**Hand-over after the visit to the rehabilitation clinic**

They want a robotic gait trainer: a treadmill with overhead weight support and two powered legs that move hip and knee. Therapists now lift patients' legs by hand and tire within minutes. We expect to sell 40 a year. It is a premium product; function and safety come before price.

**Patients**
- Up to 150 kg, 1.4 to 2.0 m tall.
- Many arrive in a wheelchair up to 700 mm wide, are pushed on from behind and must be raised to standing.
- Hip motion at least 30° forward and 15° back; knee from straight to 65°.
- 3 km/h with the powered legs, 10 km/h without them.
- Clear walking area at least 600 x 1,100 mm.
- Something to hold on each side, good for 500 N a hand.

**Therapists**
- They sit beside either leg and need to reach it.
- An emergency stop must be within reach at either leg, and for the patient.
- If the power fails, one person must be able to lower the patient.

**Room**
- 4.5 m long including access, 1.5 m wide while a patient walks, ceiling 3.2 m.
- At most 1,000 kg. Nothing may be fixed to the building.
- Dry and indoors, IP20.
- Mains 230 V, with 115 V for export; at most 2,500 VA.
- Medical electrical safety to IEC 60601-1.
- It must carry their standard screens: 40 inch on VESA 200 with M6 for the patient, 22 inch on VESA 100 with M4 for the therapist.

**Our side**
We are a general machine builder with sheet-metal, welding, machining and assembly shops. Outside suppliers cover castings, forgings, extrusions, plastics by any common route, coating, electronics and drives.

# The design

### What a 150 kg patient asks of each axis

The hanger carries 150 x 9.81 = 1,471 N. At a friction of 0.2 between belt and deck, the belt needs 294 N, or 820 W at 10 km/h.

One leg of this patient weighs about 24 kg, with its centre 0.44 m below the hip. Held straight at 42° it asks 24 x 9.81 x 0.44 x sin 42° = 69 N m. The machine's own leg, estimated at 16 kg and 0.4 m when fully drawn out, adds 42 N m. The knee holds about 9 kg of shank and foot at 0.3 m, 26 N m, plus some 12 N m of machine.

At 3 km/h the knee bends 60° and returns in about 0.6 s. As a sine that peaks at 30 x 2π / 0.6 = 314°/s.

### Keeping the sides free

A ceiling hoist is ruled out. A four-post frame would put posts where the therapist sits. I stand two columns behind the patient, 930 apart, and reach forward from them with the legs and a boom. Each leg swings 90° outward on a vertical hinge to let the patient in.

The ramp has to climb to the top of the base, 196 above the floor. A 1:12 ramp would need 2.35 m and make the machine 5.5 m long. The room would take 1.37 m at 8.1°, but that ramp is over 40% longer to lift off and carry. I choose 965 at 11.5°. Pushing 170 kg of patient and chair up it takes about 330 N, so it needs a helper. That is too steep to hold a chair back on, so the ramp must become 1.35 m at 8.2°, in two halves to carry; it still takes 238 N and two people.

### Raising the patient, and getting down without power

On a plain drum winch, only a brake would hold the patient. A Tr32 x 6 lead screw has a lead angle of 3.8°, below the 5.7° friction angle at 0.1, so it holds by itself; the motor's brake is the second hold. The 400 W servo through 10:1 gives 12.7 N m. At a third efficiency that is 12.7 x 2π / 0.006 x 0.33 = 4.4 kN, limited by the drive to 3.3 kN. It lifts at 30 mm/s.

A bevel gearbox leads a shaft to a handwheel on the right column. With the brake knob pulled, each turn lowers the patient 6 mm; 400 mm takes 67 turns. Under power the wheel would spin five times a second, so its hub must engage only while it is pushed in.

A portal on both columns would need two synchronised screws. One mast on the right column needs one, at the price of a 1,157 reach. The 100 x 60 x 5 boom sees 1,471 x 985 / 39,250 = 37 MPa where it leaves its corner bracket. The plain 120 x 60 x 6 mast sees about 45 MPa from bending both ways, and some 50 at its drilled seats. The corner welds are estimated at 74 MPa, to be proof-loaded. The patient hangs 927 ahead of the screw and the mast's two rail blocks stand 510 apart, so each takes 1,471 x 927 / 510 = 2.7 kN sideways. Each seat has a milled flank for it.

The bars travel 680, from 1,678 to 2,358 above the belt. The lift is rigid: a ring load cell reads the support, and only the harness gives as the body rises and falls.

### Hip and knee drives

A gearbox on the hip axis would carry the leg on its own 20 mm shaft. Instead the leg hangs on a 30 mm C45 shaft between two 6006 bearings, and a toothed belt drives it.

- **Hip:** 750 W servo, 50:1, pulleys 24 and 36. 2.39 x 75 x 0.84 = 151 N m against about 111, at 240°/s.
- **Knee:** 400 W servo, 25:1, pulleys 22 and 44. 1.27 x 50 x 0.88 = 56 N m against about 38, at 360°/s.

At full torque the hip belt pulls 151 / 0.0458 = 3.3 kN on a gearbox rated for 4 kN radial. That leaves little for pretension, so tension must be set with care. The 40 x 25 thigh bar of 7075 sees only 23 MPa from the hip torque.

The hip moves 42° forward and 21° back, and the knee 0 to 80°; hard stops stand a degree or two beyond. Every cuff sits on a six-axis force sensor, so the control feels what the patient does.

### Fitting one machine to many bodies

Hip height is set often and under load, so it is powered: a ball screw moves each leg 500, which puts the hip 578 to 1,078 above the belt. The other settings are made by hand with knobs or an index pin, which saves motors on the moving leg. The cuffs' centres stand 240 to 610 apart in steps of 37, 18.5 a side. Thigh length runs from 300 to 460, and the ankle cuff stands 201 to 406 below the knee.

A hand pressing 500 N on the front end of a handrail bends the 30 x 4 tube at its front post. The hole there brings the edge to about 165 MPa if the weld isn't counted, below the 205 MPa yield of 304. A factor of 1.24 is too little for a rail that stops a fall, so the tube must be 35 x 4: 165 x 1,884 / 2,718 = 114 MPa. The same load turns the arm about its hinge with 500 x 0.87 = 436 N m. With an estimated 160 N m from the weight of the arm and the machine's leg, each of the two hinge bushes, 152 apart, takes about 3.9 kN, or 13 MPa.

### The treadmill

A motor in line with the front roller would stick out about 160 past the side cover. It lies ahead of the roller instead, under the hood, with a 1:1 toothed belt. The 1.5 kW servo through 4:1 gives 18.2 N m, or 456 N at the 80 mm roller, and 11.3 km/h.

The deck is 24 mm plywood under waxed laminate, on six rubber mounts. With 1,500 N in the middle, spread over 400 of its length, it sees 8 MPa. Two draw rods at the rear tension and track the belt.

### Making forty a year

This volume doesn't repay casting or moulding tools.

- **Base, columns, mast:** S235 tube and laser-cut plate, welded. Rail and shelf seats are milled after welding, which removes the distortion.
- **Leg plates:** 12 mm 6061, laser-cut, then bored and milled.
- **Leg covers and hood ends:** 3 mm ABS, vacuum-formed with 3° draft on the walls.
- **Cuff shells:** sintered PA12, with no tool.

Servos, gearboxes, screws, rails, bearings, belts, screens and most sensors are bought. The joints' angle sensors and the stop circuit are boards of our own design.

### Power, stops and moving cables

An isolating transformer of 2,500 VA accepts both mains voltages. The heaviest use is estimated at 2,030 VA, 18 A at 115 V, so the inlet is a C20 with the North American rating of 20 A; IEC 60320 itself gives it 16 A, enough at 230 V.

Three stop buttons lie in series: one on each column and one on a 3 m coiled cord. Two channels drop the contactors and the drives' safe torque off. The leg and belt motors then brake by shorted windings.

Each leg's cables hang in one loop for height and a second under the hinge for width and swing. A conduit bridges arm and thigh.

### Assembly and service

Rollers and deck go into the endless belt on a bench and are lowered into the base together. Hood and patient's screen follow, then the columns with their lifts, mast and hanger, and the therapist's screen. Each leg is built on a bench and hung on its hinge pin; cables come last, with the covers off. The hood ends come off from outside and bare the cables and the belt drive's bolts. The belt's draw nuts are reached under the rear.

### Check against the brief

- **150 kg:** stresses and drive torques hold on paper; proof load to be tested.
- **1.4 to 2.0 m:** missed at the top. A 2.0 m patient has a thigh of about 490; ours ends at 460, which fits 1.88 m. Hip height leaves only 18 for a shoe sole. In the same proportion a 1.4 m patient's thigh is 343, so the knee must sit 35 lower: the same 160 of travel then covers 335 to 495, to be tried on long and short thighs. The leg lift must sit 20 higher, for thicker soles.
- **700 mm wheelchair:** to be tested. The ramp is 866 wide, but the cross slides stand 581 apart. Fully raised they clear 994 above the belt, so the chair passes below and the shoulders between.
- **Raising to standing:** 680 of travel; to be tested with the harness. Support will vary within each step.
- **Joint angles:** met, 42° and 21° at the hip, 0 to 80° at the knee.
- **Speed:** 11.3 km/h available; 3 km/h with stiff or spastic legs to be tested.
- **Walking area:** met, 684 x 1,254.
- **500 N a hand:** to be proof-loaded.
- **Therapist's access:** no post stands beside the patient, but the powered leg lies outside the patient's own; reaching past it is to be tested.
- **Stops:** missed, as the one cord can't serve the patient and both legs at once. The column buttons lie about 0.8 m (right) and 1.1 m (left) behind the hips, too far for a seated therapist. Two more cords, one at each leg, would mend it.
- **Lowering without power:** one person, both hands; effort to be tested.
- **Room:** met with the legs closed, about 4.1 m long (4.49 with the longer ramp), 1.33 m wide and 2.82 m high. With both legs swung out it needs 2.8 m of width. The 10 km/h walk without the legs would then miss the 1.5 m and lose the handrails, so the legs stay closed at their widest setting and the padded cuffs are pulled out of their shells. The shells' edges lie 17 outside the cuffs' centres, which leaves 610 + 2 x 17 = 644 between them; striding there at 10 km/h is to be tested.
- **1,000 kg:** estimated at 900 kg, to be weighed.
- **Free-standing:** met, on four feet with the hanger between them.
- **Mains:** within 2,500 VA by estimate; to be measured.
- **IP20 and IEC 60601-1:** to be tested.
- **Screens:** met, VESA 200 and 100.
- **Cost:** not costed.

### What comes next

The model that follows has none of these changes yet.

1. Redraw the ramp, handwheel, handrails and stop cords; all four hold up release.
2. Move the knee down and the leg lift up, which hold it up too; the gas spring stays.

design.py (build123d, millimetres) builds the pieces and their assembly, and ends with product, the parts list, where each made piece names the folder of its shop programs. Part 1 of 7:

FILE: design.py
"""Robotic gait trainer: a treadmill, an overhead weight support and two powered legs.

The patient faces -x. Everything that comes twice is drawn for the right side (+y) and mirrored to the left.
"""

import math
from contextlib import contextmanager
from functools import cache

from build123d import *


# ---------------------------------------------------------------- base and treadmill
HALF_WIDTH = 600
SHEET = 3
BEAM, BEAM_WALL = 100, 4  # square tube
BEAM_IN, BEAM_LOW = 473, 93
BEAM_OUT, BEAM_MID, BEAM_TOP = BEAM_IN + BEAM, BEAM_IN + BEAM / 2, BEAM_LOW + BEAM
BASE_FRONT, BEAM_REAR, SKIRT_LOW = -869, 1158, 78
BASE_TOP = BEAM_TOP + SHEET
CROSS_W, CROSS_H, CROSS_WALL, CROSS_X = 80, 30, 3, (-630, -200, 290, 550)
REAR_BEAM_X = (815, BEAM_REAR - BEAM / 2)
FOOT_X, FOOT_PLATE, LUG_PLATE, JACK_HOLE_X = (-558, 1068), 20, 15, (-558, 488)
SKIRT_SCREW_X, SKIRT_SCREW_Z = (-822, -311, 200, 711), 86
HOOD_PORT_X, HOOD_PORT_Z, RISER_X, PORT_D, SMALL_PORT_D = (-936, -973, -1010), 240, (850, 885, 920), 25, 12.5  # cable ways
COVER_TOP_SCREW = (-812, 486)
RAIL_Y, RAIL_W, RAIL_T, RAIL_X = 395, 50, 15, (-740, 765)
RAIL_TOP = BEAM_LOW + RAIL_T
CASTOR_X, REAR_CASTOR = (-480, 450), (960, 300)  # the third pair stands under the platform between the columns
PILLOW_HEIGHT, PILLOW_HALF, PILLOW_BOLTS, PILLOW_FOOT, PILLOW_GRUB = 33.3, 63.5, 95, 14, 27.6  # UCP204
ROLLER_X, ROLLER_Z, ROLLER_D, ROLLER_HALF, ROLLER_BORE = (-660, 680), RAIL_TOP + PILLOW_HEIGHT, 80, 365, 70
JOURNAL, JOURNAL_FILLET, JOURNAL_KEY_DEPTH, HUB_PLUG, HUB_SHOULDER, HUB_LENGTH, ROLLER_FLOAT = 20, 2, 3.5, 25, 13, 97, 2
BELT_HALF, BELT_T = 360, 2.5
CROWN, CROWN_LENGTH = 1.2, 180  # each end of a roller tapers by this on its diameter, which centres the belt
DECK_X, DECK_WIDE, DECK_T, FACING_T = (-575, 595), 420, 24, 1
MOUNT_X, MOUNT_H, FOOTFALL_X = (-400, 10, 380), 48, -200
DECK_TOP = RAIL_TOP + MOUNT_H + DECK_T
NUT_PLATE_T, NUT_PLATE_END, DRAW_ROD, DRAW_ROD_IN, TAKE_UP, GUARD_X = 28, 100, 440, 20, 10, -594
TAKE_UP_TONGUE, TAKE_UP_PLAY, TAKE_UP_LIFT, DRAW_Z = (58, 10), 0.3, 0.8, BEAM_LOW - 18  # the tongue's half length and half width, its room beside and under the rail
DRIVE_X, DRIVE_Y, DRIVE_PULLEY_Y, DRIVE_BOLT, DRIVE_TAKE_UP, BELT_GEARING = -1004, 410, 426, 35, 3, 4
ROTOR_400, ROTOR_750, ROTOR_1500 = (30, 45, 10), (42, 45, 14), (50, 60, 16)  # by the servo's watts: the magnets' diameter and length, and the shaft
AIR_GAP, END_WINDING, ROTOR_TAIL, OUTPUT_SUNK, PINION_SUNK = 0.5, 15, 12, 20, 20.1  # inside a gearmotor
LEDGE_T, LEDGE_W, LEDGE_X, FRONT_BAR_END, REAR_BAR_START = 8, 48, (-585, 601), -705, 724
BORDER_IN, BORDER_OUT, BORDER_FLAT, BORDER_DROP, BORDER_T = 342, 470, 47, 4, 5
LEDGE_TOP = BASE_TOP - BORDER_T
LEDGE_LOW = LEDGE_TOP - LEDGE_T
BORDER_X = (-747, 763)
BORDER_MID = sum(BORDER_X) / 2
BORDER_SCREW_IN, SIDE_BORDER_SCREWS = 30, [280 * k for k in range(-2, 3)]
END_SCREW_IN, END_BORDER_SCREWS = 11, (-288, 0, 288)  # well behind the bar's edge, over which a heel levers the border
FRONT_STRIP_SCREWS = [(x, y) for x in (-850, -772) for y in (-425, 425)]
PLATFORM_SCREWS = [(x, y) for x in REAR_BEAM_X for y in (-380, 0, 380)]
SIDE_CAMERA, FRONT_CAMERA, CAMERA_SCREW, CAMERA_FOOT = (40, 530), (-832, 0), 31, 3
FOOTFALL_LEAD_Y, PILLOW_NOTCH = 445, (66, 21)

# ---------------------------------------------------------------- ramp
RAMP_X, RAMP_LENGTH, RAMP_HALF, RAMP_SLOPE, RAMP_SIDE = 1174, 965, 433, 11.5, 48
RAMP_RIB_Y, RAMP_RIB_T = (-300, -150, 0, 150, 300), 8
STRIP_FIRST, STRIP_PITCH, STRIP_W = 110, 199, 50
HOOK_Z, HOOK, HOOK_T, RAMP_LOCK_Z = 125, 40, 5, 131

# ---------------------------------------------------------------- hood, stand and screens
HOOD_FRONT, HOOD_HALF, HOOD_T = -1280, 474, 1.5
HOOD_BACK, HOOD_PEAK = (-1085, 510, 215), (-1225, 721, 55)  # centre and radius of the two curves
HOOD_FRAME_T, HOOD_FLOOR_T, HOOD_SPLIT = 6, 5, 628
HOOD_IN = BEAM_IN - HOOD_FRAME_T
HOOD_SCREW_Y, HOOD_REAR_Z, HOOD_TOP_SCREW, HOOD_FRONT_Z, SERVICE_Z = 452, (290, 440), 90, 637, (130, 570)
HOOD_REAR, LUG = HOOD_BACK[0] + HOOD_BACK[2], (25, 30, 8)
CAP_IN, CAP_FACE, CAP_WALL, CAP_SILL, CAP_WING, CAP_CHAMFER, CAP_BLEND, CAP_RECESS_DRAFT = 476, 565, 3, 200, 470, 28, 9, 35
CAP_RECESS = [(-1173, 240, 22), (-1007, 240, 22), (-925, 490, 22), (-1226, 490, 22)]
CAP_WELLS, CAP_WELL_D = [(-948, 650, 225), (-890, 490, 180), (-1261, 490, 0)], 16  # x, z and the way inward
CAP_BRACKET, CAP_NOTCH, CAP_WELL_FLOOR = (24, 25, 45, 10), (100, 186, 70), CAP_FACE - CAP_IN - CAP_CHAMFER - 5
PANEL_X, PANEL_T, PANEL_Z, PANEL_PORT_Z, EARTH_AT = -1055, 4, (215, 640), 412, (-410, 290)
FRAME_EARTH_AT, SKIN_EARTH_AT = (-1098, -HOOD_SCREW_Y, 194), (-400, HOOD_FRONT_Z)
PANEL_SCREWS = [(y, z) for y in (-HOOD_SCREW_Y, HOOD_SCREW_Y) for z in (240, 597)]
PANEL_UNITS = {  # width, height and depth, and the places (y, z) on the panel
    "Servo drive": ((55, 150, 150), [(-380 + 70 * k, 530) for k in range(6)]),
    "Boom servo drive": ((55, 150, 150), [(40, 530)]),
    "Belt servo drive": ((85, 150, 170), [(130, 530)]),
    "Power supply": ((65, 125, 115), [(240, 530)]),
    "Contactor": ((45, 80, 90), [(-35, 320), (20, 320)]),
    "Mains filter": ((60, 110, 45), [(-350, 320)]),
    "Inrush limiter": ((45, 90, 60), [(-285, 320)]),
    "Terminal block": ((60, 110, 40), [(-220, 320)]),
    "Circuit breakers": ((90, 90, 70), [(-125, 320)]),
    "Fuse block": ((60, 90, 50), [(290, 320)]),
    "Camera supply": ((35, 90, 55), [(355, 300)]),
    "Braking resistor": ((60, 165, 30), [(370, 480)]),
}
STOP_BOARD, STOP_BOARD_AT, STOP_BOARD_SCREWS = (130, 90), (150, 320), [(x, y) for x in (-60, 60) for y in (-40, 40)]
STOP_TERMINALS = {"supply": (-44, -36), "contactor 1": (-18, -36), "contactor 2": (18, -36), "drives": (44, -36), "computer": (0, 37), "left button": (-38, 37), "right buttons": (-30.4, 23)}
TRANSFORMER_AT, COMPUTER_AT, COMPUTER_SCREW = (-1178, -200), (-1180, 170), 132
INLET_AT, PANEL_EARTH_AT, FAN_AT, FAN_SCREW = (-370, 200), (-410, 260), (0, 330), 52.5  # on the front panel
STAND_FOOT, STAND_SLOPE, STAND_UNDER, STAND_UNDER_SLOPE = (-1120, 752), 21, (-1292, 673), 30
STAND_HALF, STAND_T, STAND_KNEE_Z, STAND_KNEE_R, STAND_CORNER = 178, 3, 1110, 70, 20
STAND_SLOT, STAND_SLOT_HALF, STAND_SLOT_R = (-1230, -1770), 125, 30
STAND_BOLTS = [(y, z) for y in (-95, 95) for z in (672, 698)]
STAND_BAR, STAND_BAR_WALL, STAND_BAR_Z, STAND_PORT_Y, STAND_FOOT_T, STAND_FOOT_Z = 70, 8, 685, 138, 10, (657, 750)
POST_PORT_Z, TV_SOCKET_Y = (1450, 1840), 220  # to the screen and to the camera
POST_X, POST_DEEP, POST_HALF, POST_TOP = -1885, 50, 90, 1878
TV_W, TV_H, TV_DEEP, TV_Z, TV_VESA = 906, 522, 35, 1622, 200
TV_PLATE_T, SENSOR_SCREW_Y, SENSOR_BACK = 4, 105, 38
TOUCH_W, TOUCH_H, TOUCH_DEEP, TOUCH_AT, TOUCH_VESA = 520, 316, 45, (970, 1517), 100
TOUCH_STAND, TOUCH_T, TOUCH_BOLTS = 38, 4, [(x, z) for x in (-80, 80) for z in (-28, 28)]

# ---------------------------------------------------------------- columns
COLUMN_X, COLUMN_IN, COLUMN_TOP = (765, 1172), 465, 1625
TRIM, TRIM_T, TRIM_SCREW, TRIM_SCREW_Z, INNER_TRIM_Z = 20, 3, 9, (190, 1055, 1560), (300, 911, 1522)
SKIN_T, PLATE_T, WALL_T, LID_T = 2, 10, 10, 6
WALL_X = (COLUMN_X[0] + TRIM_T, COLUMN_X[1] - TRIM_T)
SKIN_Y = HALF_WIDTH - TRIM_T
PLATE_Y = SKIN_Y - SKIN_T - PLATE_T
SEAT = 1.5  # what the mill takes off a weldment under rails, blocks and shelves
SEAT_Y = PLATE_Y + SEAT
FIXTURE_HOLES = [(x, z) for x in (925, 1020) for z in (330, 900, 1590)]  # they hold a column on the mill
WALL_IN, WALL_TOP, WALL_LOW = COLUMN_IN + TRIM_T + SKIN_T, COLUMN_TOP - LID_T, BASE_TOP + 1
COLUMN_BOLTS = [(x, z) for x in (818, 968, 1118) for z in (123, 190)]
PAD_T, SOLE_T, PAD_BOLTS = 15, 12, [(x, y) for x in (820, 1000) for y in (500, 545)]
SOLE_TOP = BEAM_TOP + PAD_T + SOLE_T
LID_SCREWS = [(x, y) for x in (WALL_X[0] + WALL_T / 2, WALL_X[1] - WALL_T / 2) for y in (495, 565)]
COVER_SCREW_X, COVER_SCREW_Z, COVER_SEAM_X = 1097, [232 + 268 * k for k in range(6)], 1111
DOOR_X, DOOR_Z, MAGNET_Z = (1108, 1151), (657, 1345), (680, 1322)
BADGE, BADGE_AT = 160, (968, 993)
STOP_AT, STOP_PLATE, STOP_PLATE_T, PORTS_AT, PORTS_SCREW = (533, 1268), 56, 4, (533, 1345), 35
STOP_HOLE, CONTACTS_HOLE, LEGEND_D, LEGEND_T = 22.5, 38, 52, 0.5
SIDE_STOP_AT, PENDANT_AT, PENDANT_PORT, PENDANT_D, PENDANT_H = (830, 1550), (830, 1400), (885, 1550), 42, 110  # on the right column's outer face
HOOP_X, HOOP_D, HOOP_WALL, HOOP_BEND = 1209, 60, 3, 180
HOOP_HALF, HOOP_KNEE, HOOP_TOP_HALF, HOOP_TOP = 527, 2030, 370, 2350
SOCKET, SOCKET_WALL, SOCKET_LOW, SOCKET_CAP, COLLAR_H = 80, 4, 1478, 10, 18

# ---------------------------------------------------------------- the three screw lifts
BUFFER_OFFSET, BUFFER_H, FINGER_ROOM = 34, 10, 25
SHELF_W, SHELF_T, MOTOR_SHELF_T, SHELF_BOLT, COUPLING_ROOM, LIFT_BEARING_D, LIFT_BEARING_W, PILOT_D = 70, 30, 15, 22, 58, 47, 14, 40
SHELF_BOLT_UNDER, LIFT_FLOAT, LIFT_GEARING, LIFT_LIMIT = 10, 0.5, 10, 3300  # the limit, in newtons, is one and a half times patient, mast and boom
GUIDE_H, GUIDE_BOLTS, GUIDE_THREAD, GUIDE_PITCH, RAIL_SCREW_SEAT, PROFILE_W, BLOCK_W = 40, 35, 8, 60, 13, 23, 48  # size 25 profile rail
BLOCK_Y = SEAT_Y - GUIDE_H
CARRIAGE_Z, CARRIAGE_HALF, CARRIAGE_T, CARRIAGE_REAR = 1143, 130, 15, 912
CARRIAGE_Y, CARRIAGE_STEP = (BLOCK_Y + SEAT - CARRIAGE_T, BLOCK_Y + SEAT), 782
HEIGHT_RANGE = (-335, 165)
LEG_RAIL_X, LEG_SCREW_X, LEG_BLOCK_Z, LEG_LEAD = (808, 888), 848, 88, 5
LEG_SHELF_Z = (CARRIAGE_Z - CARRIAGE_HALF + HEIGHT_RANGE[0] - FINGER_ROOM, CARRIAGE_Z + CARRIAGE_HALF + HEIGHT_RANGE[1] + FINGER_ROOM)
LEG_RAIL_Z, LEG_RAIL = LEG_SHELF_Z[0] + FINGER_ROOM, 760
SLOT_GAP, BRUSH_W, BRUSH_T, LOOM_NOTCH = 5, 22, 2, 23
LOOM_AT, LOOM_HANGS_Y, LOOM_LUG, LOOM_LUG_T = (795, 568, 563), 480, 34, 5
NUT_BLOCK, NUT_BLOCK_SINK, NUT_BLOCK_BOLTS = (94, 56, 50), 6, [(x, z) for x in (-37, 37) for z in (-14, 14)]
NUT_FLANGE_T, NUT_FLANGE_BOLTS = 12, [(x, y) for x in (-26, 26) for y in (-16, 16)]
SCREW_Y = CARRIAGE_Y[0] + SEAT - NUT_BLOCK[1] / 2
LIFT_RANGE = (-510, 170)
MAST_X, MAST_W, MAST_DEEP, MAST_WALL, MAST_TOP = 1070, 120, 60, 6, 2520
MAST_Y, MAST_LOW = BLOCK_Y + SEAT - MAST_DEEP / 2, SOLE_TOP + BUFFER_H - LIFT_RANGE[0]
MAST_BLOCK_Z, MAST_NUT_Z, MAST_SCREW_X, MAST_LEAD = (90, 600), MAST_LOW + 135, 962, 6
MAST_RAIL_Z, MAST_RAIL = 240, 1360
MAST_SHELF_Z = (270, MAST_NUT_Z + NUT_BLOCK[2] / 2 + LIFT_RANGE[1] + BUFFER_H)
MAST_HOLE_X, MAST_HOLE_Z, MAST_PORT = 1030, (1990, 2036, 2082), 40
LEG_SWITCHES, SWITCH_H = [(LEG_SCREW_X, LEG_RAIL_Z + 10), (LEG_SCREW_X, LEG_RAIL_Z + LEG_RAIL - 10)], 35
MAST_SWITCHES = [(MAST_SCREW_X, MAST_NUT_Z + LIFT_RANGE[0] - 15), (MAST_SCREW_X, MAST_NUT_Z + LIFT_RANGE[1] + 15)]
GEARBOX_BOLTS = [(x, y) for x in (-18.4, 18.4) for y in (-18.4, 18.4)]
MOTOR_FACE, BEVEL, BEVEL_H, RELEASE_AT, RELEASE_STROKE = SHELF_T + COUPLING_ROOM + MOTOR_SHELF_T, 60, 65, 150, 8
BEVEL_STAGE = BEVEL_H + COUPLING_ROOM + MOTOR_SHELF_T
WHEEL_Y, WHEEL_D, WHEEL_HUB = HALF_WIDTH + 2, 160, 24
WHEEL_AT, KNOB_HOLE = (MAST_SCREW_X, MAST_SHELF_Z[1] + MOTOR_FACE + BEVEL_H / 2), (MAST_SCREW_X, MAST_SHELF_Z[1] + MOTOR_FACE + BEVEL_STAGE + RELEASE_AT)

# ---------------------------------------------------------------- boom and hanger
HANGER_X = 35
BOOM_TURN = math.degrees(math.atan2(MAST_Y, MAST_X - HANGER_X))
BOOM_REACH = math.hypot(MAST_Y, MAST_X - HANGER_X)
BOOM_H, BOOM_W, BOOM_WALL, BOOM_LOW, BOOM_ENDS, BOOM_MITRE = 100, 60, 5, 2530, (-35, 985), 30
BOOM_PORT_X, BOOM_PORT_D = -32, 24  # the load cell's lead passes the mast's cap and the boom's floor
CORNER_HALF, CORNER_T, CORNER_BAND = 56, 8, 4
CORNER = [(172, 2490), (172, 2647), (-8, 2647), (-75, 2572), (-75, 2420), (105, 2420)]
NOSE_LOW, NOSE_H, NOSE_R, NOSE_LENGTH, CELL_SEAT, CELL_H = 2572, 50, 45, 290, 18, 20
CONE_R, CONE_Z, CONE_WALL, CONE_SCREWS = (74, 54), (2558, 2650), 3, [(-85, -12), (-120, -12)]
DETENT_R, DETENT_BALL, DETENT_HOLE, LOCK_R, LOCK_T, HUB_TOP = 52, 12, 9, 62, 6, 2556
SPINDLE_D, SPINDLE_NECK, SPINDLE_COLLAR, SPINDLE_LOW, SPINDLE_BOLTS, SPINDLE_PLATE = 35, 30, (50, 7), 2499, [(-8, 0), (8, 0)], (42, 8)
SWIVEL_BUSH, CELL_BORE, THRUST_D, THRUST_H, SWIVEL_CAP, SWIVEL_CAP_BOLTS, NOSE_PLUG_X = (39, 15), 64, 52, 12, (12, 24), 38.5, -125
HUB_FLAT, HUB_LOW, SPIDER_T, BAR_Y = 30, 2482, 35, 208
BAR_HALF, BAR_H, BAR_T, BAR_LOW, BAR_SLOT, NOTCH_PITCH = 225, 52, 20, 2372, 172, 29

# ---------------------------------------------------------------- cross slide and swing hinge
HIP = (45, 405, 1097)
WIDTH_STEP, WIDTH_STEPS, SWING_RANGE = 18.5, 5, 90  # the cuffs stand 240 to 610 apart
WIDTH_RANGE = (-WIDTH_STEP * WIDTH_STEPS, WIDTH_STEP * WIDTH_STEPS)
CROSS_PLATE_X, CROSS_PLATE_T, CROSS_RAIL, CROSS_RAIL_Z = 747, 16, 268, 38
SLIDE_X, SLIDE_MID, SLIDE_W, SLIDE_HALF, SLIDE_SINK = (675, CROSS_PLATE_X + SEAT - GUIDE_H), 444, 86, 85, 10
SLIDE_NOSE_Z, WIDTH_PIN_X, STRIP_Z, STRIP_T = (71, 105), 724, 63.5, 6
END_PLATE_T, END_PLATE_X, END_PLATE_BOLTS = 18, 700, (-105, 0, 105)
END_PLATE_Y = (SLIDE_MID - SLIDE_W / 2 + WIDTH_RANGE[0] - END_PLATE_T, SLIDE_MID + SLIDE_W / 2 + WIDTH_RANGE[1])
HINGE_X, LUG_R, LUG_T, LUG_BOLTS = 620, 58, 30, [(686, SLIDE_MID + y) for y in (-28, 0, 28)]
LUG_RISE, LUG_RISE_X = 16, 38
PIN_D, KNUCKLE_HALF, KNUCKLE_R, DISC_R, DISC_T, BUSH_SEAT, BUSH_FLANGE = 20, 48, 42, 53, 35.4, 23, 1.5
STOP_PIN_D, STOP_PIN_IN, STOP_PIN_OUT, INDEX_PIN_D, INDEX_STROKE = 12, 20, 10, 12, 12
INDEX_R, INDEX_AT, DISC_BOLT_R, DISC_SINK = 41, -60, 24, 9
DISC_PILOT, DISC_PILOT_H, PIN_LEAD_IN = 28, 4, 1.5
DOWEL_D, DOWEL_IN, LUG_DOWELS = 6, 10, [(LUG_BOLTS[0][0], SLIDE_MID + y) for y in (-14, 14)]
DISC_TURN = INDEX_AT - 135
CROSS_PORT, KNUCKLE_PORT, LOOM_D, LOOM_BEND = (sum(CARRIAGE_Y) / 2, -LEG_BLOCK_Z), (17.5, 32), 19, 30  # cable way
KNUCKLE_FLAT, KNUCKLE_RIB, KNUCKLE_POCKET, RING_X, RING_R = 29, 16, 4, -35, 36  # the loom's ring lies within the discs' radius, where the slide block passes it
CLIP_R, CLIP_SCREW, CLIP_T, UNDER_CLIP_Y = 12, 18, 2, -8

# ---------------------------------------------------------------- hip arm: x back and z up from the hip axis, y outward
COVER_WALL, DRAFT, ARM_COVER_GAP, SHELL_GAP = 3, 3, 0.2, 1
SPOT_FACE_D, SPOT_FACE = 9, 0.5  # a formed wall varies in thickness, so the screws bear on cut seats
ARM_OUTLINE = [(0, 0, 57), (72, -48, -18), (175, 23, 80), (300, 143, 200), (436, -104, -80), (540, 0, 24), (540, 111, 24), (100, 0, 135)]
HIP_CAP = [(0, 0, 52), (50, 0, 14), (2, 62, 14)]
ARM_RECESS = [(266, 28, 16), (470, 26, 14), (470, 76, 14), (340, 50, 40), (258, 60, 16)]
ARM_IN, LINK_T, ARM_END, ARM_SLOT, ARM_EDGE = 57, 12, 490, (420, -2, 98), 14
ARM_FACE = ARM_IN + LINK_T + COVER_WALL
ARM_RIB, ARM_RIB_H, ARM_RECESS_DEPTH = [(88, 42, 15), (88, 94, 15)], 3, 7
BEAD_W, BEAD_H, ARM_BEAD = 16, 1.2, [(116, 24), (185, -2), (330, -3)]  # the crease that sweeps under the recess
ARM_POCKET = (232, ARM_SLOT[0] + 6, 7, 95, 7)  # in the plates, for the covers' recess
ARM_COVER_SCREWS, ARM_NOSE_SCREW, ARM_RECESS_SCREW, HIP_CAP_H = [(62, 92), (220, 108), (360, 108), (350, -20), (160, -28)], (-33, -9), (400, 55), 8
KNUCKLE_BOLTS = [(x, z) for x in (446, 472) for z in (14, 78)]
ARM_BAR_Z, ARM_BAR_T, ARM_BAR_X, ARM_BAR_BOLTS = 108, 16, (95, 420), (125, 260, 400)
HIP_STOP = (68, 17)  # the spacer that the thigh bar meets, a degree or two past each end of its range
ARM_SPACERS = [(195, -24), (320, -22), HIP_STOP]
HIP_TEETH, HIP_DRIVE, HIP_BELT_Y, HIP_BOX_BOLT, HIP_GEARING = (36, 24), (157, 58), (23, 53), 26, 50
HIP_ANGLE, HIP_RANGE, HIP_SENSOR_AT, HIP_SWITCH = 3, (-18, 45), 110, (50, 0)
HIP_SWITCH_D, HIP_SWITCH_PITCH = 12, 1  # the fine thread of a proximity switch to IEC 60947-5-2
BELT_TAKE_UP, SLOT_RECESS, CAM_R, CAM_THROW, CAM_T = 2, 5, 15, 2.5, 6
HIP_GUARD_Y, HIP_GUARD_POSTS, HIP_GUARD_PORT, ARM_EARTH_AT = 18, [(35, 75), (165, -16)], (100, 20), (260, -15)
KEY_W, KEY_DEPTH, KEYWAY = 8, 4, 3.3  # in the shaft, in the hub
SHAFT_D, COLLAR_D, BEARING_D, BEARING_W, BEARING_SEAT = 30, 36, 55, 13, 10  # 6006 bearings
SENSOR_SCREW, SENSOR_GAP, SENSOR_BOARD, SENSOR_PLUG_X, BOARD_T = 33, 4, (74, 22), 20, 1.6
SENSOR_HUB_R, SENSOR_HUB_H, HIP_HUB, KNEE_HUB = 13, 22, (68, 64), (-63, -140)
HOLDER_D, HOLDER_H, MAGNET_D, MAGNET_H = 20, 8, 6, 3
HANDRAIL_D, HANDRAIL_WALL, HANDRAIL_BEND, HANDRAIL_Z, HANDRAIL_POST_X = 30, 4, 60, 196, (115, 382)
HANDRAIL_PATH = [(433, 0, 0), (-262, 0, 0), (-298, -182, 44)]

# ---------------------------------------------------------------- thigh: the same axes, turning with it
THIGH, THIGH_TRAVEL = 300, 160
SHELL_OUTLINE = [(-140, -45, 60), (-130, -108, 72), (-169, -157, 18), (-172, -186, -8), (-92, -368, -29), (-42, -407, 22), (0, -THIGH, 135), (113, -284, 22), (68, -222, -40), (5, -96, 20), (0, 0, -74), (-95, 10, 20)]
THIGH_IN, SHELL_Y, SHELL_SEAM, SHELL_EDGE, SHELL_CREASE = (-46, 42), (-61, 65), -14, 10, 142
KNEE_CREASE_R, KNEE_CREASE, KNEE_STEP = 70, (240, 120), 4  # the crease round the knee: its start and sweep on the inner shell, and the step down to the outer one's sector
KNEE_SECTOR = [(-110, -372, 10), (-70, -470, 10), (140, -440, 10), (135, -390, 10), (62, -362, 10), (0, -THIGH, -KNEE_CREASE_R)]
SHELL_SCREWS = [(-150, -25), (-122, -151), (-18, -333), (95, -330)]
THIGH_SPACERS = [(-170, -75), (-35, -392)]
THIGH_BAR_X, THIGH_BAR_T, THIGH_BAR_END = (38, 78), 25, -345
GUIDE_X, GUIDE_Z, GUIDE_CAP_T, KNOB_AT = -38, (-170, -95), 12, (58, -125)
LINER_T, LINER_PLAY, SPRING_X, SPRING_FLAT, SPRING_Z, SPRING_D = 1, 0.1, 8, -44, (-274, -59), 15.6
THIGH_GUIDE_BOLTS = [(x, z) for x in (-28, -2) for z in (-112, -158)]
GUIDE_CAP_BOLTS = [(y, z) for y in (-29, 27) for z in (-108, -157)]
KNEE_TEETH, KNEE_DRIVE, KNEE_BELT_Y, KNEE_BOX_BOLT, KNEE_GEARING = (44, 22), (-118, -167), (18, 38), 18, 25
KNEE_ANGLE, KNEE_RANGE, KNEE_STOP_R, KNEE_STOP_AT, KNEE_SENSOR_AT = 12, (-12, 68), 41, -88, 210
KNEE_SWITCH, KNEE_SWITCH_SINK, KNEE_SWITCH_SCREWS, KNEE_SWITCH_EYE = (-48, -281), 6, [(-6.5, 11), (6.5, 11)], -6  # the eye is the middle of its sensing face
LEAD_GROOVE, LEAD_GROOVE_W = [(KNEE_SWITCH[0], KNEE_SWITCH[1] + 13), (KNEE_SWITCH[0], -172)], 4  # the switch's lead is potted in it, under the shank rod's screw
KNEE_GUARD_Y, KNEE_GUARD_POSTS, THIGH_EARTH_AT = 14, [(-35, -360), (-72, -185)], (-62, -105)
CUFF_Y, CUFF_H, CUFF_PAD, CUFF_FLOOR, FITTING_AT = -192.5, 104, 10, 12, (48, 28)
THIGH_CUFF_AT = (15, -215)  # the thigh's middle lies a little behind the line from hip to knee
THIGH_CUFF, ANKLE_CUFF, CUFF_WRAP = (85, 12, 40), (55, 10, 26), 50  # a shell's radius, wall and wings; it follows the circle for so many degrees to each side
FORCE_D, FORCE_H, FORCE_BOLTS, FORCE_PILOT, FORCE_THREAD, THIGH_FORCE_AT = 56, 30, 15, 14, 12, (62, THIGH_CUFF_AT[1])
CUFF_RAIL_T, CUFF_RAIL_X, CUFF_RAIL_BOLTS, CUFF_RAIL_PINS = 10, (31, 152), [(x, z) for x in (43, 67) for z in (-120, -146)], [(55, -106), (55, -160)]
CUFF_ARM_T, CUFF_TRAVEL, CUFF_KNOB_X, CUFF_TONGUE = 16, 70, 124, (14, 36, 9)  # the thigh cuff is set up the thigh; the tongue's width, length and height
STEM, STEM_SECTION, STEM_NECK, STEM_FLANGE, STEM_TRAVEL = 35, (30, 12), 18, 8, 60  # the ankle cuff is set inward, for the width of the step; the two then still pass each other

# ---------------------------------------------------------------- shank: from the knee axis
SHANK, SHANK_TRAVEL = 201, 205
LEVER_Y, LEVER_X, LEVER_END, LEVER_CAP_T, LEVER_CAP_TOP = (-39, -17), (20, 70), -185, 4, -100
SHANK_ROD_X, SHANK_ROD_T, SHANK_KNOB_Z = (32.5, 57.5), 12, -155
LEVER_CAP_SCREWS, LEVER_TOE = [(x, z) for x in (26, 64) for z in (-110, -175)], (-65, -153, 7)
VANE_R, VANE_T, VANE_ROOT = 60, 6, 7  # the target of the knee's limit switch
ANKLE_X, ANKLE_H, ANKLE_W, ANKLE_POCKET = (-85, 66), 22, 40, 6
STEM_CAP_HALF, STEM_CAP_T, STEM_CAP_SCREWS = 30, 8, [(x, y) for x in (-22, 22) for y in (-12, 12)]
PLAY = 0.05  # a side, on the hand-set slides
EDGE_BREAK = 0.25  # on cut edges that a hand meets
TIGHT, SLIP, BOND, SHRINK, K5 = -0.04, 0.02, 0.04, -0.05, 0.01  # on the diameter of a seat, and of a bearing's shaft; a shrunk hub goes on warm, and its key only clocks it

WHITE, BLUE, GREY, SILVER, BLACK = "#f1efe8 paint", "#1b2f9c paint", "#9298a1 paint", "aluminium", "black plastic"
STEEL, STRONG_STEEL, SHEET_STEEL, ALUMINIUM, STAINLESS = "mild steel S235", "structural steel S355", "steel DC01", "aluminium 6061-T6", "stainless steel 304"
CLEAR = {3: 3.4, 4: 4.5, 5: 5.5, 6: 6.6, 8: 9, 10: 11, 12: 13.5, 16: 17.5}
PITCH = {3: 0.5, 4: 0.7, 5: 0.8, 6: 1, 8: 1.25, 10: 1.5, 12: 1.75, 16: 2, 20: 2.5}
WASHERS = {5: (5.3, 10, 1), 6: (6.4, 12, 1.6), 10: (10.5, 20, 2), 16: (17, 30, 3)}  # ISO 7089
X, Y, Z = Vector(1, 0, 0), Vector(0, 1, 0), Vector(0, 0, 1)
HERE, BASED = (0, 0, 0), (Align.CENTER, Align.CENTER, Align.MIN)

# ================================================================ drawing aids
PIECES, MAKERS, TWINS = {}, {}, {}


def piece(name, material, finish, **more):
    """Lists the function's shape as a piece that the shop makes."""

    def listed(make):
        PIECES[name] = {"folder": name.lower().replace(" ", "_"), "material": material, "finish": finish, **more}
        MAKERS[name] = cache(make)
        return MAKERS[name]

    return listed


def bought(name, sold_as, finish, grams, **more):
    """Lists the function's shape as a unit that is bought."""

    def listed(make):
        PIECES[name] = {"bought": sold_as, "finish": finish, "grams": grams, **more}
        MAKERS[name] = cache(make)
        return MAKERS[name]

    return listed


def twin(name, of):
    """Lists the mirror image of a piece, which the other side takes."""
    TWINS[name], TWINS[of] = of, name
    return piece(name, PIECES[of]["material"], PIECES[of]["finish"])


def mirrored(part):
    with BuildPart() as other:
        add(mirror(part, Plane.XZ, mode=Mode.PRIVATE))
    return other.part


def threads(size, points, way, depth, male=False, pitch=None):
    return [{"male": male, "d": size, "pitch": pitch or PITCH.get(size, 1.5), "from": list(p), "to": list(Vector(p) + way * depth)} for p in points]


def polar(radius, degrees, centre=(0, 0)):
    return (centre[0] + radius * math.cos(math.radians(degrees)), centre[1] + radius * math.sin(math.radians(degrees)))


def square(half, centre=(0, 0)):
    return [(centre[0] + a, centre[1] + b) for a in (-half, half) for b in (-half, half)]


def level(points, z):
    return [(x, y, z) for x, y in points]


def on_face(points, y):
    return [(x, y, z) for x, z in points]


def tangents(circles, inset=0):
    """For each circle (x, y, r) of a counter-clockwise outline: where the straight to the next one starts and ends. r < 0 is a hollow."""
    out = []
    for (x0, y0, r0), (x1, y1, r1) in zip(circles, circles[1:] + circles[:1]):
        turn = math.degrees(math.atan2(y1 - y0, x1 - x0) - math.acos((r0 - r1) / math.hypot(x1 - x0, y1 - y0)))
        out.append((polar(r0 - inset, turn, (x0, y0)), polar(r1 - inset, turn, (x1, y1)), turn))
    return out


def wrapped(circles, inset=0):
    """The face inside a band that runs counter-clockwise round the circles."""
    straights, edges = tangents(circles, inset), []
    for (x, y, r), (_, arrive, before), (leave, end, after) in zip(circles, straights[-1:] + straights[:-1], straights):
        sweep = (after - before) % 360 if r > 0 else -((before - after) % 360)
        edges += [Edge.make_three_point_arc(arrive, polar(r - inset, before + sweep / 2, (x, y)), leave), Edge.make_line(leave, end)]
    return Face(Wire(edges))


def rounded_path(corners, closed=False):
    """Lines and arcs through corners (x, y) or (x, y, radius)."""
    points, edges, spans = [Vector(c[0], c[1]) for c in corners], [], []
    for k, (corner, p) in enumerate(zip(corners, points)):
        if len(corner) < 3 or not corner[2]:
            spans.append((p, None, p))
            continue
        a, b = (points[k - 1] - p).normalized(), (points[(k + 1) % len(points)] - p).normalized()
        half = math.radians(a.get_angle(b)) / 2
        reach = corner[2] / math.tan(half)
        spans.append((p + a * reach, p + (a + b).normalized() * corner[2] * (1 / math.sin(half) - 1), p + b * reach))
    for k, (start, middle, end) in enumerate(spans):
        if middle is not None:
            edges.append(Edge.make_three_point_arc(start, middle, end))
        if closed or k + 1 < len(spans):
            edges.append(Edge.make_line(end, spans[(k + 1) % len(spans)][0]))
    return edges


def outline(corners):
    face = Face(Wire(rounded_path(corners, closed=True)))
    return face if face.normal_at().Z > 0 else -face


def span(x0, x1, y0, y1, r=0):
    return outline([(x0, y0, r), (x1, y0, r), (x1, y1, r), (x0, y1, r)])


def folded(corners, t):
    """The section of a folded sheet: one face runs through the corners, the other lies t to the left of it."""
    points, other = [Vector(c[0], c[1]) for c in corners], []
    for k, (corner, p) in enumerate(zip(corners, points)):
        a = (p - points[k - 1] if k else points[1] - p).normalized()
        b = (points[k + 1] - p).normalized() if k + 1 < len(points) else a
        q = p + Z.cross(a + b) * (t / (1 + a.dot(b)))
        other.append((q.X, q.Y, corner[2] - t * math.copysign(1, a.cross(b).Z)) if len(corner) > 2 else (q.X, q.Y))
    return outline([*corners, *other[::-1]])


def prism(face, low, high, plane=Plane.XY, mode=Mode.ADD):
    """Extrudes a face that is drawn on the plane, from low to high along the plane's normal."""
    extrude(plane.offset(low) * face, amount=high - low, dir=plane.z_dir, mode=mode)


def block(x0, x1, y0, y1, z0, z1, r=0, mode=Mode.ADD):
    prism(span(x0, x1, y0, y1, r), z0, z1, mode=mode)


def rod(d, points, way, length, mode=Mode.ADD):
    with Locations(*[Plane(origin=p, z_dir=way).location for p in points]):
        Cylinder(d / 2, length, align=BASED, mode=mode)


def drill(d, points, way, depth):
    rod(d, points, way, depth, Mode.SUBTRACT)


def tap(size, points, way, depth):
    """A blind thread, with the tap drill's run-on under it."""
    drill(size, points, way, depth)
    drill(round(size - PITCH[size] + 0.01, 1), points, way, depth + 3 * PITCH[size])


def funnel(wide, narrow, points, way):
    with Locations(*[Plane(origin=p, z_dir=way).location for p in points]):
        Cone(wide / 2, narrow / 2, (wide - narrow) / 2, align=BASED, mode=Mode.SUBTRACT)


def countersink(size, points, way, depth):
    drill(CLEAR[size], points, way, depth)
    funnel(2.24 * size, CLEAR[size], points, way)


def seat(d, points, way, depth):
    """A bored or reamed hole with its lead-in."""
    drill(d, points, way, depth)
    funnel(d + 1, d, points, way)


def turned(profile):
    """Revolves corners (radius, z) about z."""
    revolve(Plane.XZ * outline(profile), Axis.Z)


def tube_section(w, h, wall):
    return Face(span(-w / 2, w / 2, -h / 2, h / 2, 1.5 * wall).outer_wire(), [span(wall - w / 2, w / 2 - wall, wall - h / 2, h / 2 - wall, 0.5 * wall).outer_wire()])


def bent_tube(points, radius, d, wall):
    with BuildPart() as tube:
        with BuildLine() as path:
            FilletPolyline(*points, radius=radius)
        with BuildSketch(Plane(origin=points[0], z_dir=Vector(points[1]) - Vector(points[0]))):
            Circle(d / 2)
            Circle(d / 2 - wall, mode=Mode.SUBTRACT)
        sweep(path=path.wire())
    return tube.part


def tub(circles, low, high, edge, inset, past=0, dish=None):
    """A drafted boss with a rounded top edge; with an inset, the same boss under a skin that thick. dish: the section of a hollow turned into its top."""
    slope = math.tan(math.radians(DRAFT))
    with BuildPart() as boss:
        extrude(Plane.XY.offset(low - past) * wrapped(circles, inset * math.hypot(1, slope) - past * slope), amount=high - inset - low + past, taper=DRAFT)
        if dish:
            revolve(Plane.XZ * dish, Axis.Z, mode=Mode.SUBTRACT)
        tops = [face for face in boss.faces() if face.normal_at().Z > 0.9]
        fillet([e for top in tops for e in top.edges() if sum(e in face.edges() for face in tops) == 1], edge - inset)
    return boss.part


def hexagon(across):
    return outline([polar(across / math.sqrt(3), 60 * k) for k in range(6)])


def slab(face, t, holes=(), sunk=(), edge=0):
    """A flat piece: its outline, plain or tapped holes (diameter, points) and countersunk ones (thread, points), and the break of its edges."""
    with BuildPart() as flat:
        prism(face, 0, t)
        for d, points in holes:
            drill(d, level(points, t), -Z, t)
        break_edges(flat, t, edge)
        for size, points in sunk:
            countersink(size, level(points, t), -Z, t)
    return flat.part


def break_edges(sheet, t, edge):
    """Takes the cut edges off both faces of a sheet that is being built, but for those of screw holes. The laser's blank has an edge of 0."""
    normals = {}
    for face in sheet.faces() if edge else ():
        for e in face.edges():
            normals.setdefault(e, []).append(face.normal_at(e @ 0.5))
    cut = [e for e, n in normals.items() if n[0].dot(n[-1]) < 0.5 and abs(e.length - t) > 0.2 and not (e.is_closed and e.radius < 7)]
    if cut:
        chamfer(cut, edge)


def break_ends(bar, along=Axis.X, by=chamfer):
    """Takes the sawn edges off both ends of a tube or an angle that is being built."""
    ends = [face for face in bar.faces().filter_by(GeomType.PLANE) if abs(face.normal_at().dot(along.direction)) > 0.5]
    by([e for face in ends for e in face.edges()], EDGE_BREAK)


def lathe(profile):
    with BuildPart() as round_piece:
        turned(profile)
    return round_piece.part


def ring(inside, outside, length):
    return lathe([(inside / 2, 0), (outside / 2, 0), (outside / 2, length), (inside / 2, length)])


def box_tube(w, h, wall, x0, x1):
    prism(tube_section(w, h, wall), x0, x1, Plane.YZ)


def slot(x0, x1, y0, y1):
    return span(x0, x1, y0, y1, min(x1 - x0, y1 - y0) / 2 - 0.001)


def slots(points, w, reach, z0, z1):
    """Slots in which a screw moves by reach (x, y) to either side."""
    for x, y in points:
        prism(slot(x - reach[0] - w / 2, x + reach[0] + w / 2, y - reach[1] - w / 2, y + reach[1] + w / 2), z0, z1, mode=Mode.SUBTRACT)


def either_side(at, half):
    return [(at[0] - half, at[1]), (at[0] + half, at[1])]


def keyway(z0, z1, shaft, w, depth):
    """A closed keyway on the +x side of a shaft along z."""
    with BuildSketch(Plane.YZ.offset(shaft / 2 - depth), mode=Mode.PRIVATE) as key:
        with Locations((0, (z0 + z1) / 2)):
            SlotOverall(z1 - z0, w, rotation=90)
    extrude(key.sketch, amount=depth + 1, dir=X, mode=Mode.SUBTRACT)


def keyed_bore(shaft, w, reach, z0, z1):
    drill(shaft, [(0, 0, z0)], Z, z1 - z0)
    block(0, shaft / 2 + reach, -w / 2, w / 2, z0, z1, mode=Mode.SUBTRACT)


# ================================================================ base frame, welded
COVER_TOP_SCREWS = [COVER_TOP_SCREW, *either_side(SIDE_CAMERA, CAMERA_SCREW)]
FRONT_CAMERA_SCREWS = [(FRONT_CAMERA[0], s * CAMERA_SCREW) for s in (-1, 1)]


@piece("Side beam", STEEL, WHITE)
def make_side_beam():
    """The cables enter at its open front end."""
    on_top = lambda points: [(x, y - BEAM_MID, BEAM / 2) for x, y in points]
    with BuildPart() as beam:
        box_tube(BEAM, BEAM, BEAM_WALL, BASE_FRONT, BEAM_REAR)
        break_ends(beam)
        drill(PORT_D, [(x, 0, BEAM / 2) for x in RISER_X], -Z, BEAM_WALL)
        drill(22, [(x, 0, BEAM / 2) for x in JACK_HOLE_X], -Z, BEAM_WALL)
        drill(SMALL_PORT_D + 3, on_top([SIDE_CAMERA]), -Z, BEAM_WALL)
        drill(4, on_top(COVER_TOP_SCREWS), -Z, BEAM_WALL)
        drill(18, [(x, 0, -BEAM / 2) for x in FOOT_X], Z, BEAM_WALL)
    return beam.part


@twin("Side beam mirrored", "Side beam")
def make_side_beam_mirrored():
    return mirrored(make_side_beam())


@piece("Rear beam", STEEL, WHITE)
def make_rear_beam():
    with BuildPart() as beam:
        box_tube(BEAM, BEAM, BEAM_WALL, -BEAM_IN, BEAM_IN)
        break_ends(beam)
        drill(4, [(y, 0, BEAM / 2) for _, y in PLATFORM_SCREWS[:3]], -Z, BEAM_WALL)
    return beam.part


@piece("Cross member", STEEL, WHITE)
def make_cross_member():
    with BuildPart() as member:
        box_tube(CROSS_W, CROSS_H, CROSS_WALL, -BEAM_OUT, BEAM_OUT)
        break_ends(member)
    return member.part


@piece("Deck rail", STEEL, WHITE)
def make_deck_rail(edge=EDGE_BREAK):
    on_line = lambda places: [(x, 0) for x in places]
    front = either_side((ROLLER_X[0], 0), PILLOW_BOLTS / 2)
    with BuildPart() as rail:
        add(slab(span(*RAIL_X, -RAIL_W / 2, RAIL_W / 2), RAIL_T, [(10, front), (8, on_line([*MOUNT_X, FOOTFALL_X])), (12, on_line(CASTOR_X))]))
        long, wide = TAKE_UP_TONGUE[0] + TAKE_UP, TAKE_UP_TONGUE[1] + TAKE_UP_PLAY
        block(ROLLER_X[1] - long, ROLLER_X[1] + long, -wide, wide, 0, RAIL_T, 4, Mode.SUBTRACT)  # the rear roller slides to tension and track the belt
        break_edges(rail, RAIL_T, edge)
    return rail.part

@piece("Castor bar", STEEL, WHITE)
def make_castor_bar():
    return slab(span(REAR_BEAM_X[0] + BEAM / 2, REAR_BEAM_X[1] - BEAM / 2, -RAIL_W / 2, RAIL_W / 2), RAIL_T, [(12, [(REAR_CASTOR[0], 0)])])


@piece("Roller nut plate", STEEL, "zinc steel")
def make_roller_nut_plate():
    """The pillow block is screwed onto its tongue, which is a little higher than the rail: the two slide as one, and the draw rod's nuts alone tension and track the belt."""
    (long, wide), shoulder = TAKE_UP_TONGUE, -RAIL_T - TAKE_UP_LIFT
    with BuildPart() as plate:
        block(-PILLOW_HALF, NUT_PLATE_END, -19, 19, shoulder - NUT_PLATE_T, shoulder, 4)
        block(-long, long, -wide, wide, shoulder, 0, 5)
        tap(10, level(either_side((0, 0), PILLOW_BOLTS / 2), 0), -Z, 18)
        tap(10, [(NUT_PLATE_END, 0, DRAW_Z - RAIL_TOP)], -X, DRAW_ROD_IN + 3)
    return plate.part


@piece("Pulley guard", STEEL, WHITE)
def make_pulley_guard():  # stands over the rail behind the pillow block, and keeps fingers from the drive belt
    inner, outer, top = RAIL_Y - RAIL_W / 2, RAIL_Y + RAIL_W / 2 + 1, LEDGE_LOW
    lead = [(FOOTFALL_LEAD_Y + y, BEAM_LOW + z) for y, z in ((-5, 0), (-5, 9), (5, 9), (5, 0))]
    return slab(outline([(inner, RAIL_TOP + 1), (outer, RAIL_TOP + 1), (outer, BEAM_LOW), *lead, (BEAM_IN, BEAM_LOW), (BEAM_IN, top), (inner, top)]), 4)


@piece("Border ledge", STEEL, WHITE)
def make_border_ledge():
    return slab(span(*LEDGE_X, 0, LEDGE_W), LEDGE_T, [(6, [(BORDER_MID + x, BEAM_IN - BORDER_OUT + BORDER_SCREW_IN) for x in SIDE_BORDER_SCREWS])])


def end_bar(x0, x1, roller, screws, holes=()):
    """It carries the border, and is notched to let the pillow blocks down."""
    with BuildPart() as bar:
        add(slab(span(x0, x1, -BEAM_IN, BEAM_IN), LEDGE_T, [(6, screws), *holes]))
        for y in (-RAIL_Y, RAIL_Y):
            block(roller - PILLOW_NOTCH[0], roller + PILLOW_NOTCH[0], y - PILLOW_NOTCH[1], y + PILLOW_NOTCH[1], 0, LEDGE_T, 3, Mode.SUBTRACT)
    return bar.part


@piece("Front bar", STEEL, WHITE)
def make_front_bar():
    return end_bar(BASE_FRONT, FRONT_BAR_END, ROLLER_X[0], FRONT_STRIP_SCREWS + [(BORDER_X[0] + END_SCREW_IN, y) for y in END_BORDER_SCREWS], [(PORT_D, [FRONT_CAMERA]), (9, FRONT_CAMERA_SCREWS)])


@piece("Rear bar", STEEL, WHITE)
def make_rear_bar():
    return end_bar(REAR_BAR_START, REAR_BEAM_X[0] - BEAM / 2, ROLLER_X[1], [(BORDER_X[1] - END_SCREW_IN, y) for y in END_BORDER_SCREWS])


@piece("Foot plate", STEEL, WHITE)
def make_foot_plate():
    return slab(span(-30, 30, -35, 35, 6), FOOT_PLATE, [(16, [(0, 0)])])


@piece("Skirt lug", STEEL, WHITE)
def make_skirt_lug():
    with BuildPart() as lug:
        block(-12, 12, -52, 0, 0, LUG_PLATE)
        tap(5, [(0, 0, SKIRT_SCREW_Z - SKIRT_LOW)], -Y, 12)
    return lug.part


@piece("Tension lug", STEEL, WHITE)
def make_tension_lug():  # under the end of the base, where a socket reaches the nut
    return slab(outline([(-25, BEAM_LOW + 25), (-25, DRAW_Z - 16, 8), (25, DRAW_Z - 16, 8), (25, BEAM_LOW + 25)]), LUG_PLATE, [(CLEAR[10], [(0, DRAW_Z)])])


@piece("Joining plate", STEEL, WHITE)
def make_joining_plate():
    return slab(span(790, 1148, 100, BEAM_TOP + PAD_T - 1, 5), PLATE_Y - BEAM_OUT, [(10, COLUMN_BOLTS)])


@piece("Column pad", STEEL, WHITE)
def make_column_pad():
    return slab(span(800, 1140, BEAM_MID - 41, BEAM_MID + 41, 6), PAD_T, [(12, PAD_BOLTS), (PORT_D, [(x, BEAM_MID) for x in RISER_X])])


@piece("Ramp hook", STEEL, WHITE)
def make_ramp_hook():
    with BuildPart() as hook:
        prism(outline([(0, 0), (HOOK, 0), (HOOK, HOOK_T), (HOOK_T, HOOK_T), (HOOK_T, HOOK), (0, HOOK)]), -380, 380, Plane.YZ)
        break_ends(hook)
    return hook.part


@bought("Levelling foot", "levelling foot M16 x 110, pad 70", "black rubber", 420, threads=threads(16, [(0, 0, 45)], Z, 85, True))
def make_levelling_foot():
    return lathe([(0, 0), (35, 0), (35, 14, 4), (20, 26), (12, 32), (12, 45), (8, 45), (8, 130), (0, 130)])


@bought("Transport castor", "castor 63, polyurethane, 250 kg, stem M12", "zinc steel", 650, threads=threads(12, [(0, 0, 0)], Z, 14, True))
def make_transport_castor():
    with BuildPart() as castor:
        rod(12, [(0, 0, 0)], Z, 14)
        rod(50, [(0, 0, 0)], -Z, 18)
        prism(wrapped([(22, -56, 12), (8, -22, 8), (-14, -22, 8)]), -21, 21, Plane.XZ)
        rod(63, [(22, -15, -56)], Y, 30)
    return castor.part


# ================================================================ treadmill
@piece("Deck", "plywood", "black paint")
def make_deck():
    return slab(span(*DECK_X, -DECK_WIDE, DECK_WIDE, 10), DECK_T, sunk=[(8, [(x, y) for x in MOUNT_X for y in (-RAIL_Y, RAIL_Y)])])


@piece("Deck facing", "phenolic laminate", "#2b2118 plastic")
def make_deck_facing():  # waxed; the belt slides on it
    return slab(span(*DECK_X, -BELT_HALF - 15, BELT_HALF + 15, 10), FACING_T)


@bought("Deck mount", "rubber mount 40 x 48, M8 male and female", "black rubber", 120, threads=threads(8, [(0, 0, 0)], -Z, 12, True) + threads(8, [(0, 0, MOUNT_H)], -Z, 14))
def make_deck_mount():
    return lathe([(0, -12), (4, -12), (4, 0), (20, 0), (17, MOUNT_H / 2, 80), (20, MOUNT_H), (4, MOUNT_H), (4, MOUNT_H - 14), (0, MOUNT_H - 14)])


@bought("Footfall sensor", "deck footfall sensor, magnet and Hall element, 5 V", BLACK, 90, threads=threads(8, [(0, 0, 0)], -Z, 12, True))
def make_footfall_sensor():
    return lathe([(0, -12), (4, -12), (4, 0), (14, 0), (14, 28), (4, 28), (4, MOUNT_H - 3), (10, MOUNT_H - 3), (10, MOUNT_H), (0, MOUNT_H)])


@piece("Roller tube", STEEL, "zinc steel")
def make_roller_tube():
    r, end, length = ROLLER_D / 2, (ROLLER_D - CROWN) / 2, 2 * ROLLER_HALF
    return lathe([(ROLLER_BORE / 2, 0), (end, 0), (r, CROWN_LENGTH), (r, length - CROWN_LENGTH), (end, length), (ROLLER_BORE / 2, length)])


@piece("Roller hub", STRONG_STEEL, "zinc steel")
def make_roller_hub():
    j, start = (JOURNAL - SLIP) / 2, DRIVE_PULLEY_Y - ROLLER_HALF
    with BuildPart() as hub:
        turned([(0, -HUB_PLUG), (ROLLER_BORE / 2 - 1, -HUB_PLUG), (ROLLER_BORE / 2 - 0.05, 1 - HUB_PLUG), (ROLLER_BORE / 2 - 0.05, 0), (14, 0), (14, HUB_SHOULDER), (j, HUB_SHOULDER, JOURNAL_FILLET), (j, HUB_LENGTH - 1), (j - 1, HUB_LENGTH), (0, HUB_LENGTH)])
        keyway(start + 3, start + 31, JOURNAL, 6, JOURNAL_KEY_DEPTH)
    return hub.part


PILLOW = "pillow block ball bearing UCP204, 20 bore"


@bought("Pillow block", PILLOW, "dark grey paint", 520)
def make_pillow_block():
    with BuildPart() as housing:
        block(-PILLOW_HALF, PILLOW_HALF, -PILLOW_HEIGHT, PILLOW_FOOT - PILLOW_HEIGHT, -19, 19)
        prism(wrapped([(0, 0, 31.5), (-29, -25, 3), (29, -25, 3)]), -12, 12)
        drill(30, [(0, 0, -19)], Z, 38)
        for s in (-1, 1):
            prism(slot(s * PILLOW_BOLTS / 2 - 9, s * PILLOW_BOLTS / 2 + 9, -6, 6), 0, PILLOW_HEIGHT, Plane.XZ, Mode.SUBTRACT)
    return housing.part


@bought("Pillow inner ring", PILLOW, "steel", 90, threads=threads(5, [(-JOURNAL / 2, 0, PILLOW_GRUB)], -X, 4.9))
def make_pillow_inner_ring():
    with BuildPart() as inner:
        add(ring(JOURNAL, 29.9, 31))
        drill(5, [(0, 0, PILLOW_GRUB)], -X, 15)
    return inner.part


def band(circles, t, width):
    with BuildPart() as belt:
        prism(wrapped(circles, -t), 0, width)
        prism(wrapped(circles), 0, width, mode=Mode.SUBTRACT)
    return belt.part


@bought("Walking belt", "endless treadmill belt 720 x 2940, PVC on polyester", "black rubber", 5800, material="rubber")
def make_walking_belt():
    return band([(x, 0, ROLLER_D / 2) for x in ROLLER_X], BELT_T, 2 * BELT_HALF)


def tip_radius(teeth):
    return teeth * 8 / (2 * math.pi) - 0.69  # 8M toothed belt


def toothed(teeth, z0, z1):
    with BuildSketch(mode=Mode.PRIVATE) as wheel:
        Circle(tip_radius(teeth))
        with PolarLocations(tip_radius(teeth) - 1, teeth):
            Circle(2.5, mode=Mode.SUBTRACT)
    prism(wheel.sketch, z0, z1)


def motor_pulley(teeth, belt, shaft, key, reach, flanges=True):
    with BuildPart() as pulley:
        toothed(teeth, 1, belt + 3)
        rod(2 * tip_radius(teeth) + (6 if flanges else -8), [(0, 0, 0), (0, 0, belt + 3)], Z, 1)
        keyed_bore(shaft, key, reach, 0, belt + 4)
    return pulley.part


def with_set_screw(pulley):
    with BuildPart() as tapped:
        add(pulley)
        drill(5, [(0, 0, pulley.bounding_box().center().Z)], -X, 40)
    return tapped.part


@bought("Drive pulley", "toothed pulley 24-8M-30, steel, bored 20 with keyway", "steel", 640, threads=threads(5, [(-10, 0, 17)], -X, 17))
def make_drive_pulley():
    return with_set_screw(motor_pulley(24, 30, 20, 6, 2.8))


@bought("Roller pulley", "toothed pulley 24-8M-30 without flanges, steel, bored 20 with keyway", "steel", 620, threads=threads(5, [(-10, 0, 17)], -X, 17))
def make_roller_pulley():  # the belt slides on over it
    return with_set_screw(motor_pulley(24, 30, 20, 6, 2.8, flanges=False))


@bought("Roller drive belt", "toothed belt 880-8M-30, 8 mm pitch", "black rubber", 150, material="rubber")
def make_roller_drive_belt():
    return band([(x, 0, tip_radius(24)) for x in (DRIVE_X, ROLLER_X[0])], 2.6, 30)


def parallel_key(w, h, length):
    with BuildPart() as key:
        with BuildSketch():
            SlotOverall(length, w)
        extrude(amount=h)
    return key.part


@bought("Key 6x28", "parallel key DIN 6885 A 6 x 6 x 28", "steel", 8)
def make_key_6x28():
    return parallel_key(6, 6, 28)


def servo(side, x0, x1, plane):
    """A servo motor along the plane's normal, with its encoder cap."""
    h = side / 2
    prism(span(-h, h, -h, h, side / 8), x0, x1 - 24, plane)
    prism(span(3 - h, h - 3, 3 - h, h - 3, side / 4), x1 - 24, x1, plane)


def output_shaft(d, length, key, key_length, depth, start):
    """The output of a gearbox, from inside its case."""
    with BuildPart() as shaft:
        turned([(0, -OUTPUT_SUNK), (d / 2 + 5, -OUTPUT_SUNK), (d / 2 + 5, 0), (d / 2, 0), (d / 2, length - 0.5), (d / 2 - 0.5, length), (0, length)])
        if key:
            keyway(start, start + key_length, d, key, depth)
    return shaft.part


def servo_rotor(size, pinion, start, flange, end, room=0):
    """Along z, from the pinion at start, past the motor's flange, to the encoder at the motor's end. With room, the hollow that it turns in."""
    (magnets, length, shaft), first, gap = size, flange + END_WINDING, AIR_GAP * bool(room)
    steps = [(pinion / 2 + gap, start - gap, start + 12 + gap), (shaft / 2 + room, start + 12 + gap, first - gap), (magnets / 2 + gap, first - gap, first + length + gap), (shaft / 2 + room, first + length + gap, end - ROTOR_TAIL + room)]
    return lathe([(0, steps[0][1]), *[(r, z) for r, *ends in steps for z in ends], (0, steps[-1][2])])


def inline_rotor(size, gear_length, motor_length, room=0):
    """Its pinion is the sun wheel, behind the gearbox's output."""
    with BuildPart() as rotor:
        add(servo_rotor(size, size[2] + 4, PINION_SUNK, gear_length, gear_length + motor_length, room), rotation=(180, 0, 0))
    return rotor.part


def inline_gearmotor(gear, gear_length, motor, motor_length, rotor, pilot, shaft, size, bolts):
    hollow = inline_rotor(rotor, gear_length, motor_length, 0.05)
    with BuildPart() as case:
        block(-gear / 2, gear / 2, -gear / 2, gear / 2, -18, 0, 6)
        rod(gear - 2, [(0, 0, -18)], -Z, gear_length - 18)
        rod(pilot, [(0, 0, 0)], Z, 3)
        servo(motor, gear_length, gear_length + motor_length, Plane.XY.reverse())
        rod(18, [(motor / 2 - 4, 0, 40 - gear_length - motor_length)], X, 16)
        drill(shaft + 10.1, [(0, 0, 3)], -Z, OUTPUT_SUNK + 3.1)
        add(hollow, mode=Mode.SUBTRACT)
        drill(size, level(bolts, 0), -Z, 14)
    return case.part


BELT_DRIVE = "servo gearmotor 1.5 kW 4.8 N m 3000 rpm with encoder, planetary gearbox 4:1"
BELT_GEARBOX_LENGTH, BELT_MOTOR_LENGTH = 110, 190


@bought("Belt gearmotor", BELT_DRIVE, "black paint", 8820, threads=threads(6, level(square(DRIVE_BOLT), 0), -Z, 14))
def make_belt_gearmotor():
    return inline_gearmotor(90, BELT_GEARBOX_LENGTH, 110, BELT_MOTOR_LENGTH, ROTOR_1500, 70, 20, 6, square(DRIVE_BOLT))


@bought("Belt gearmotor rotor", BELT_DRIVE, "steel", 1280)
def make_belt_gearmotor_rotor():
    return inline_rotor(ROTOR_1500, BELT_GEARBOX_LENGTH, BELT_MOTOR_LENGTH)


@bought("Belt gearmotor shaft", BELT_DRIVE, "steel", 230)
def make_belt_gearmotor_shaft():
    return output_shaft(20, 50, 6, 28, JOURNAL_KEY_DEPTH, DRIVE_PULLEY_Y - DRIVE_Y + 3)
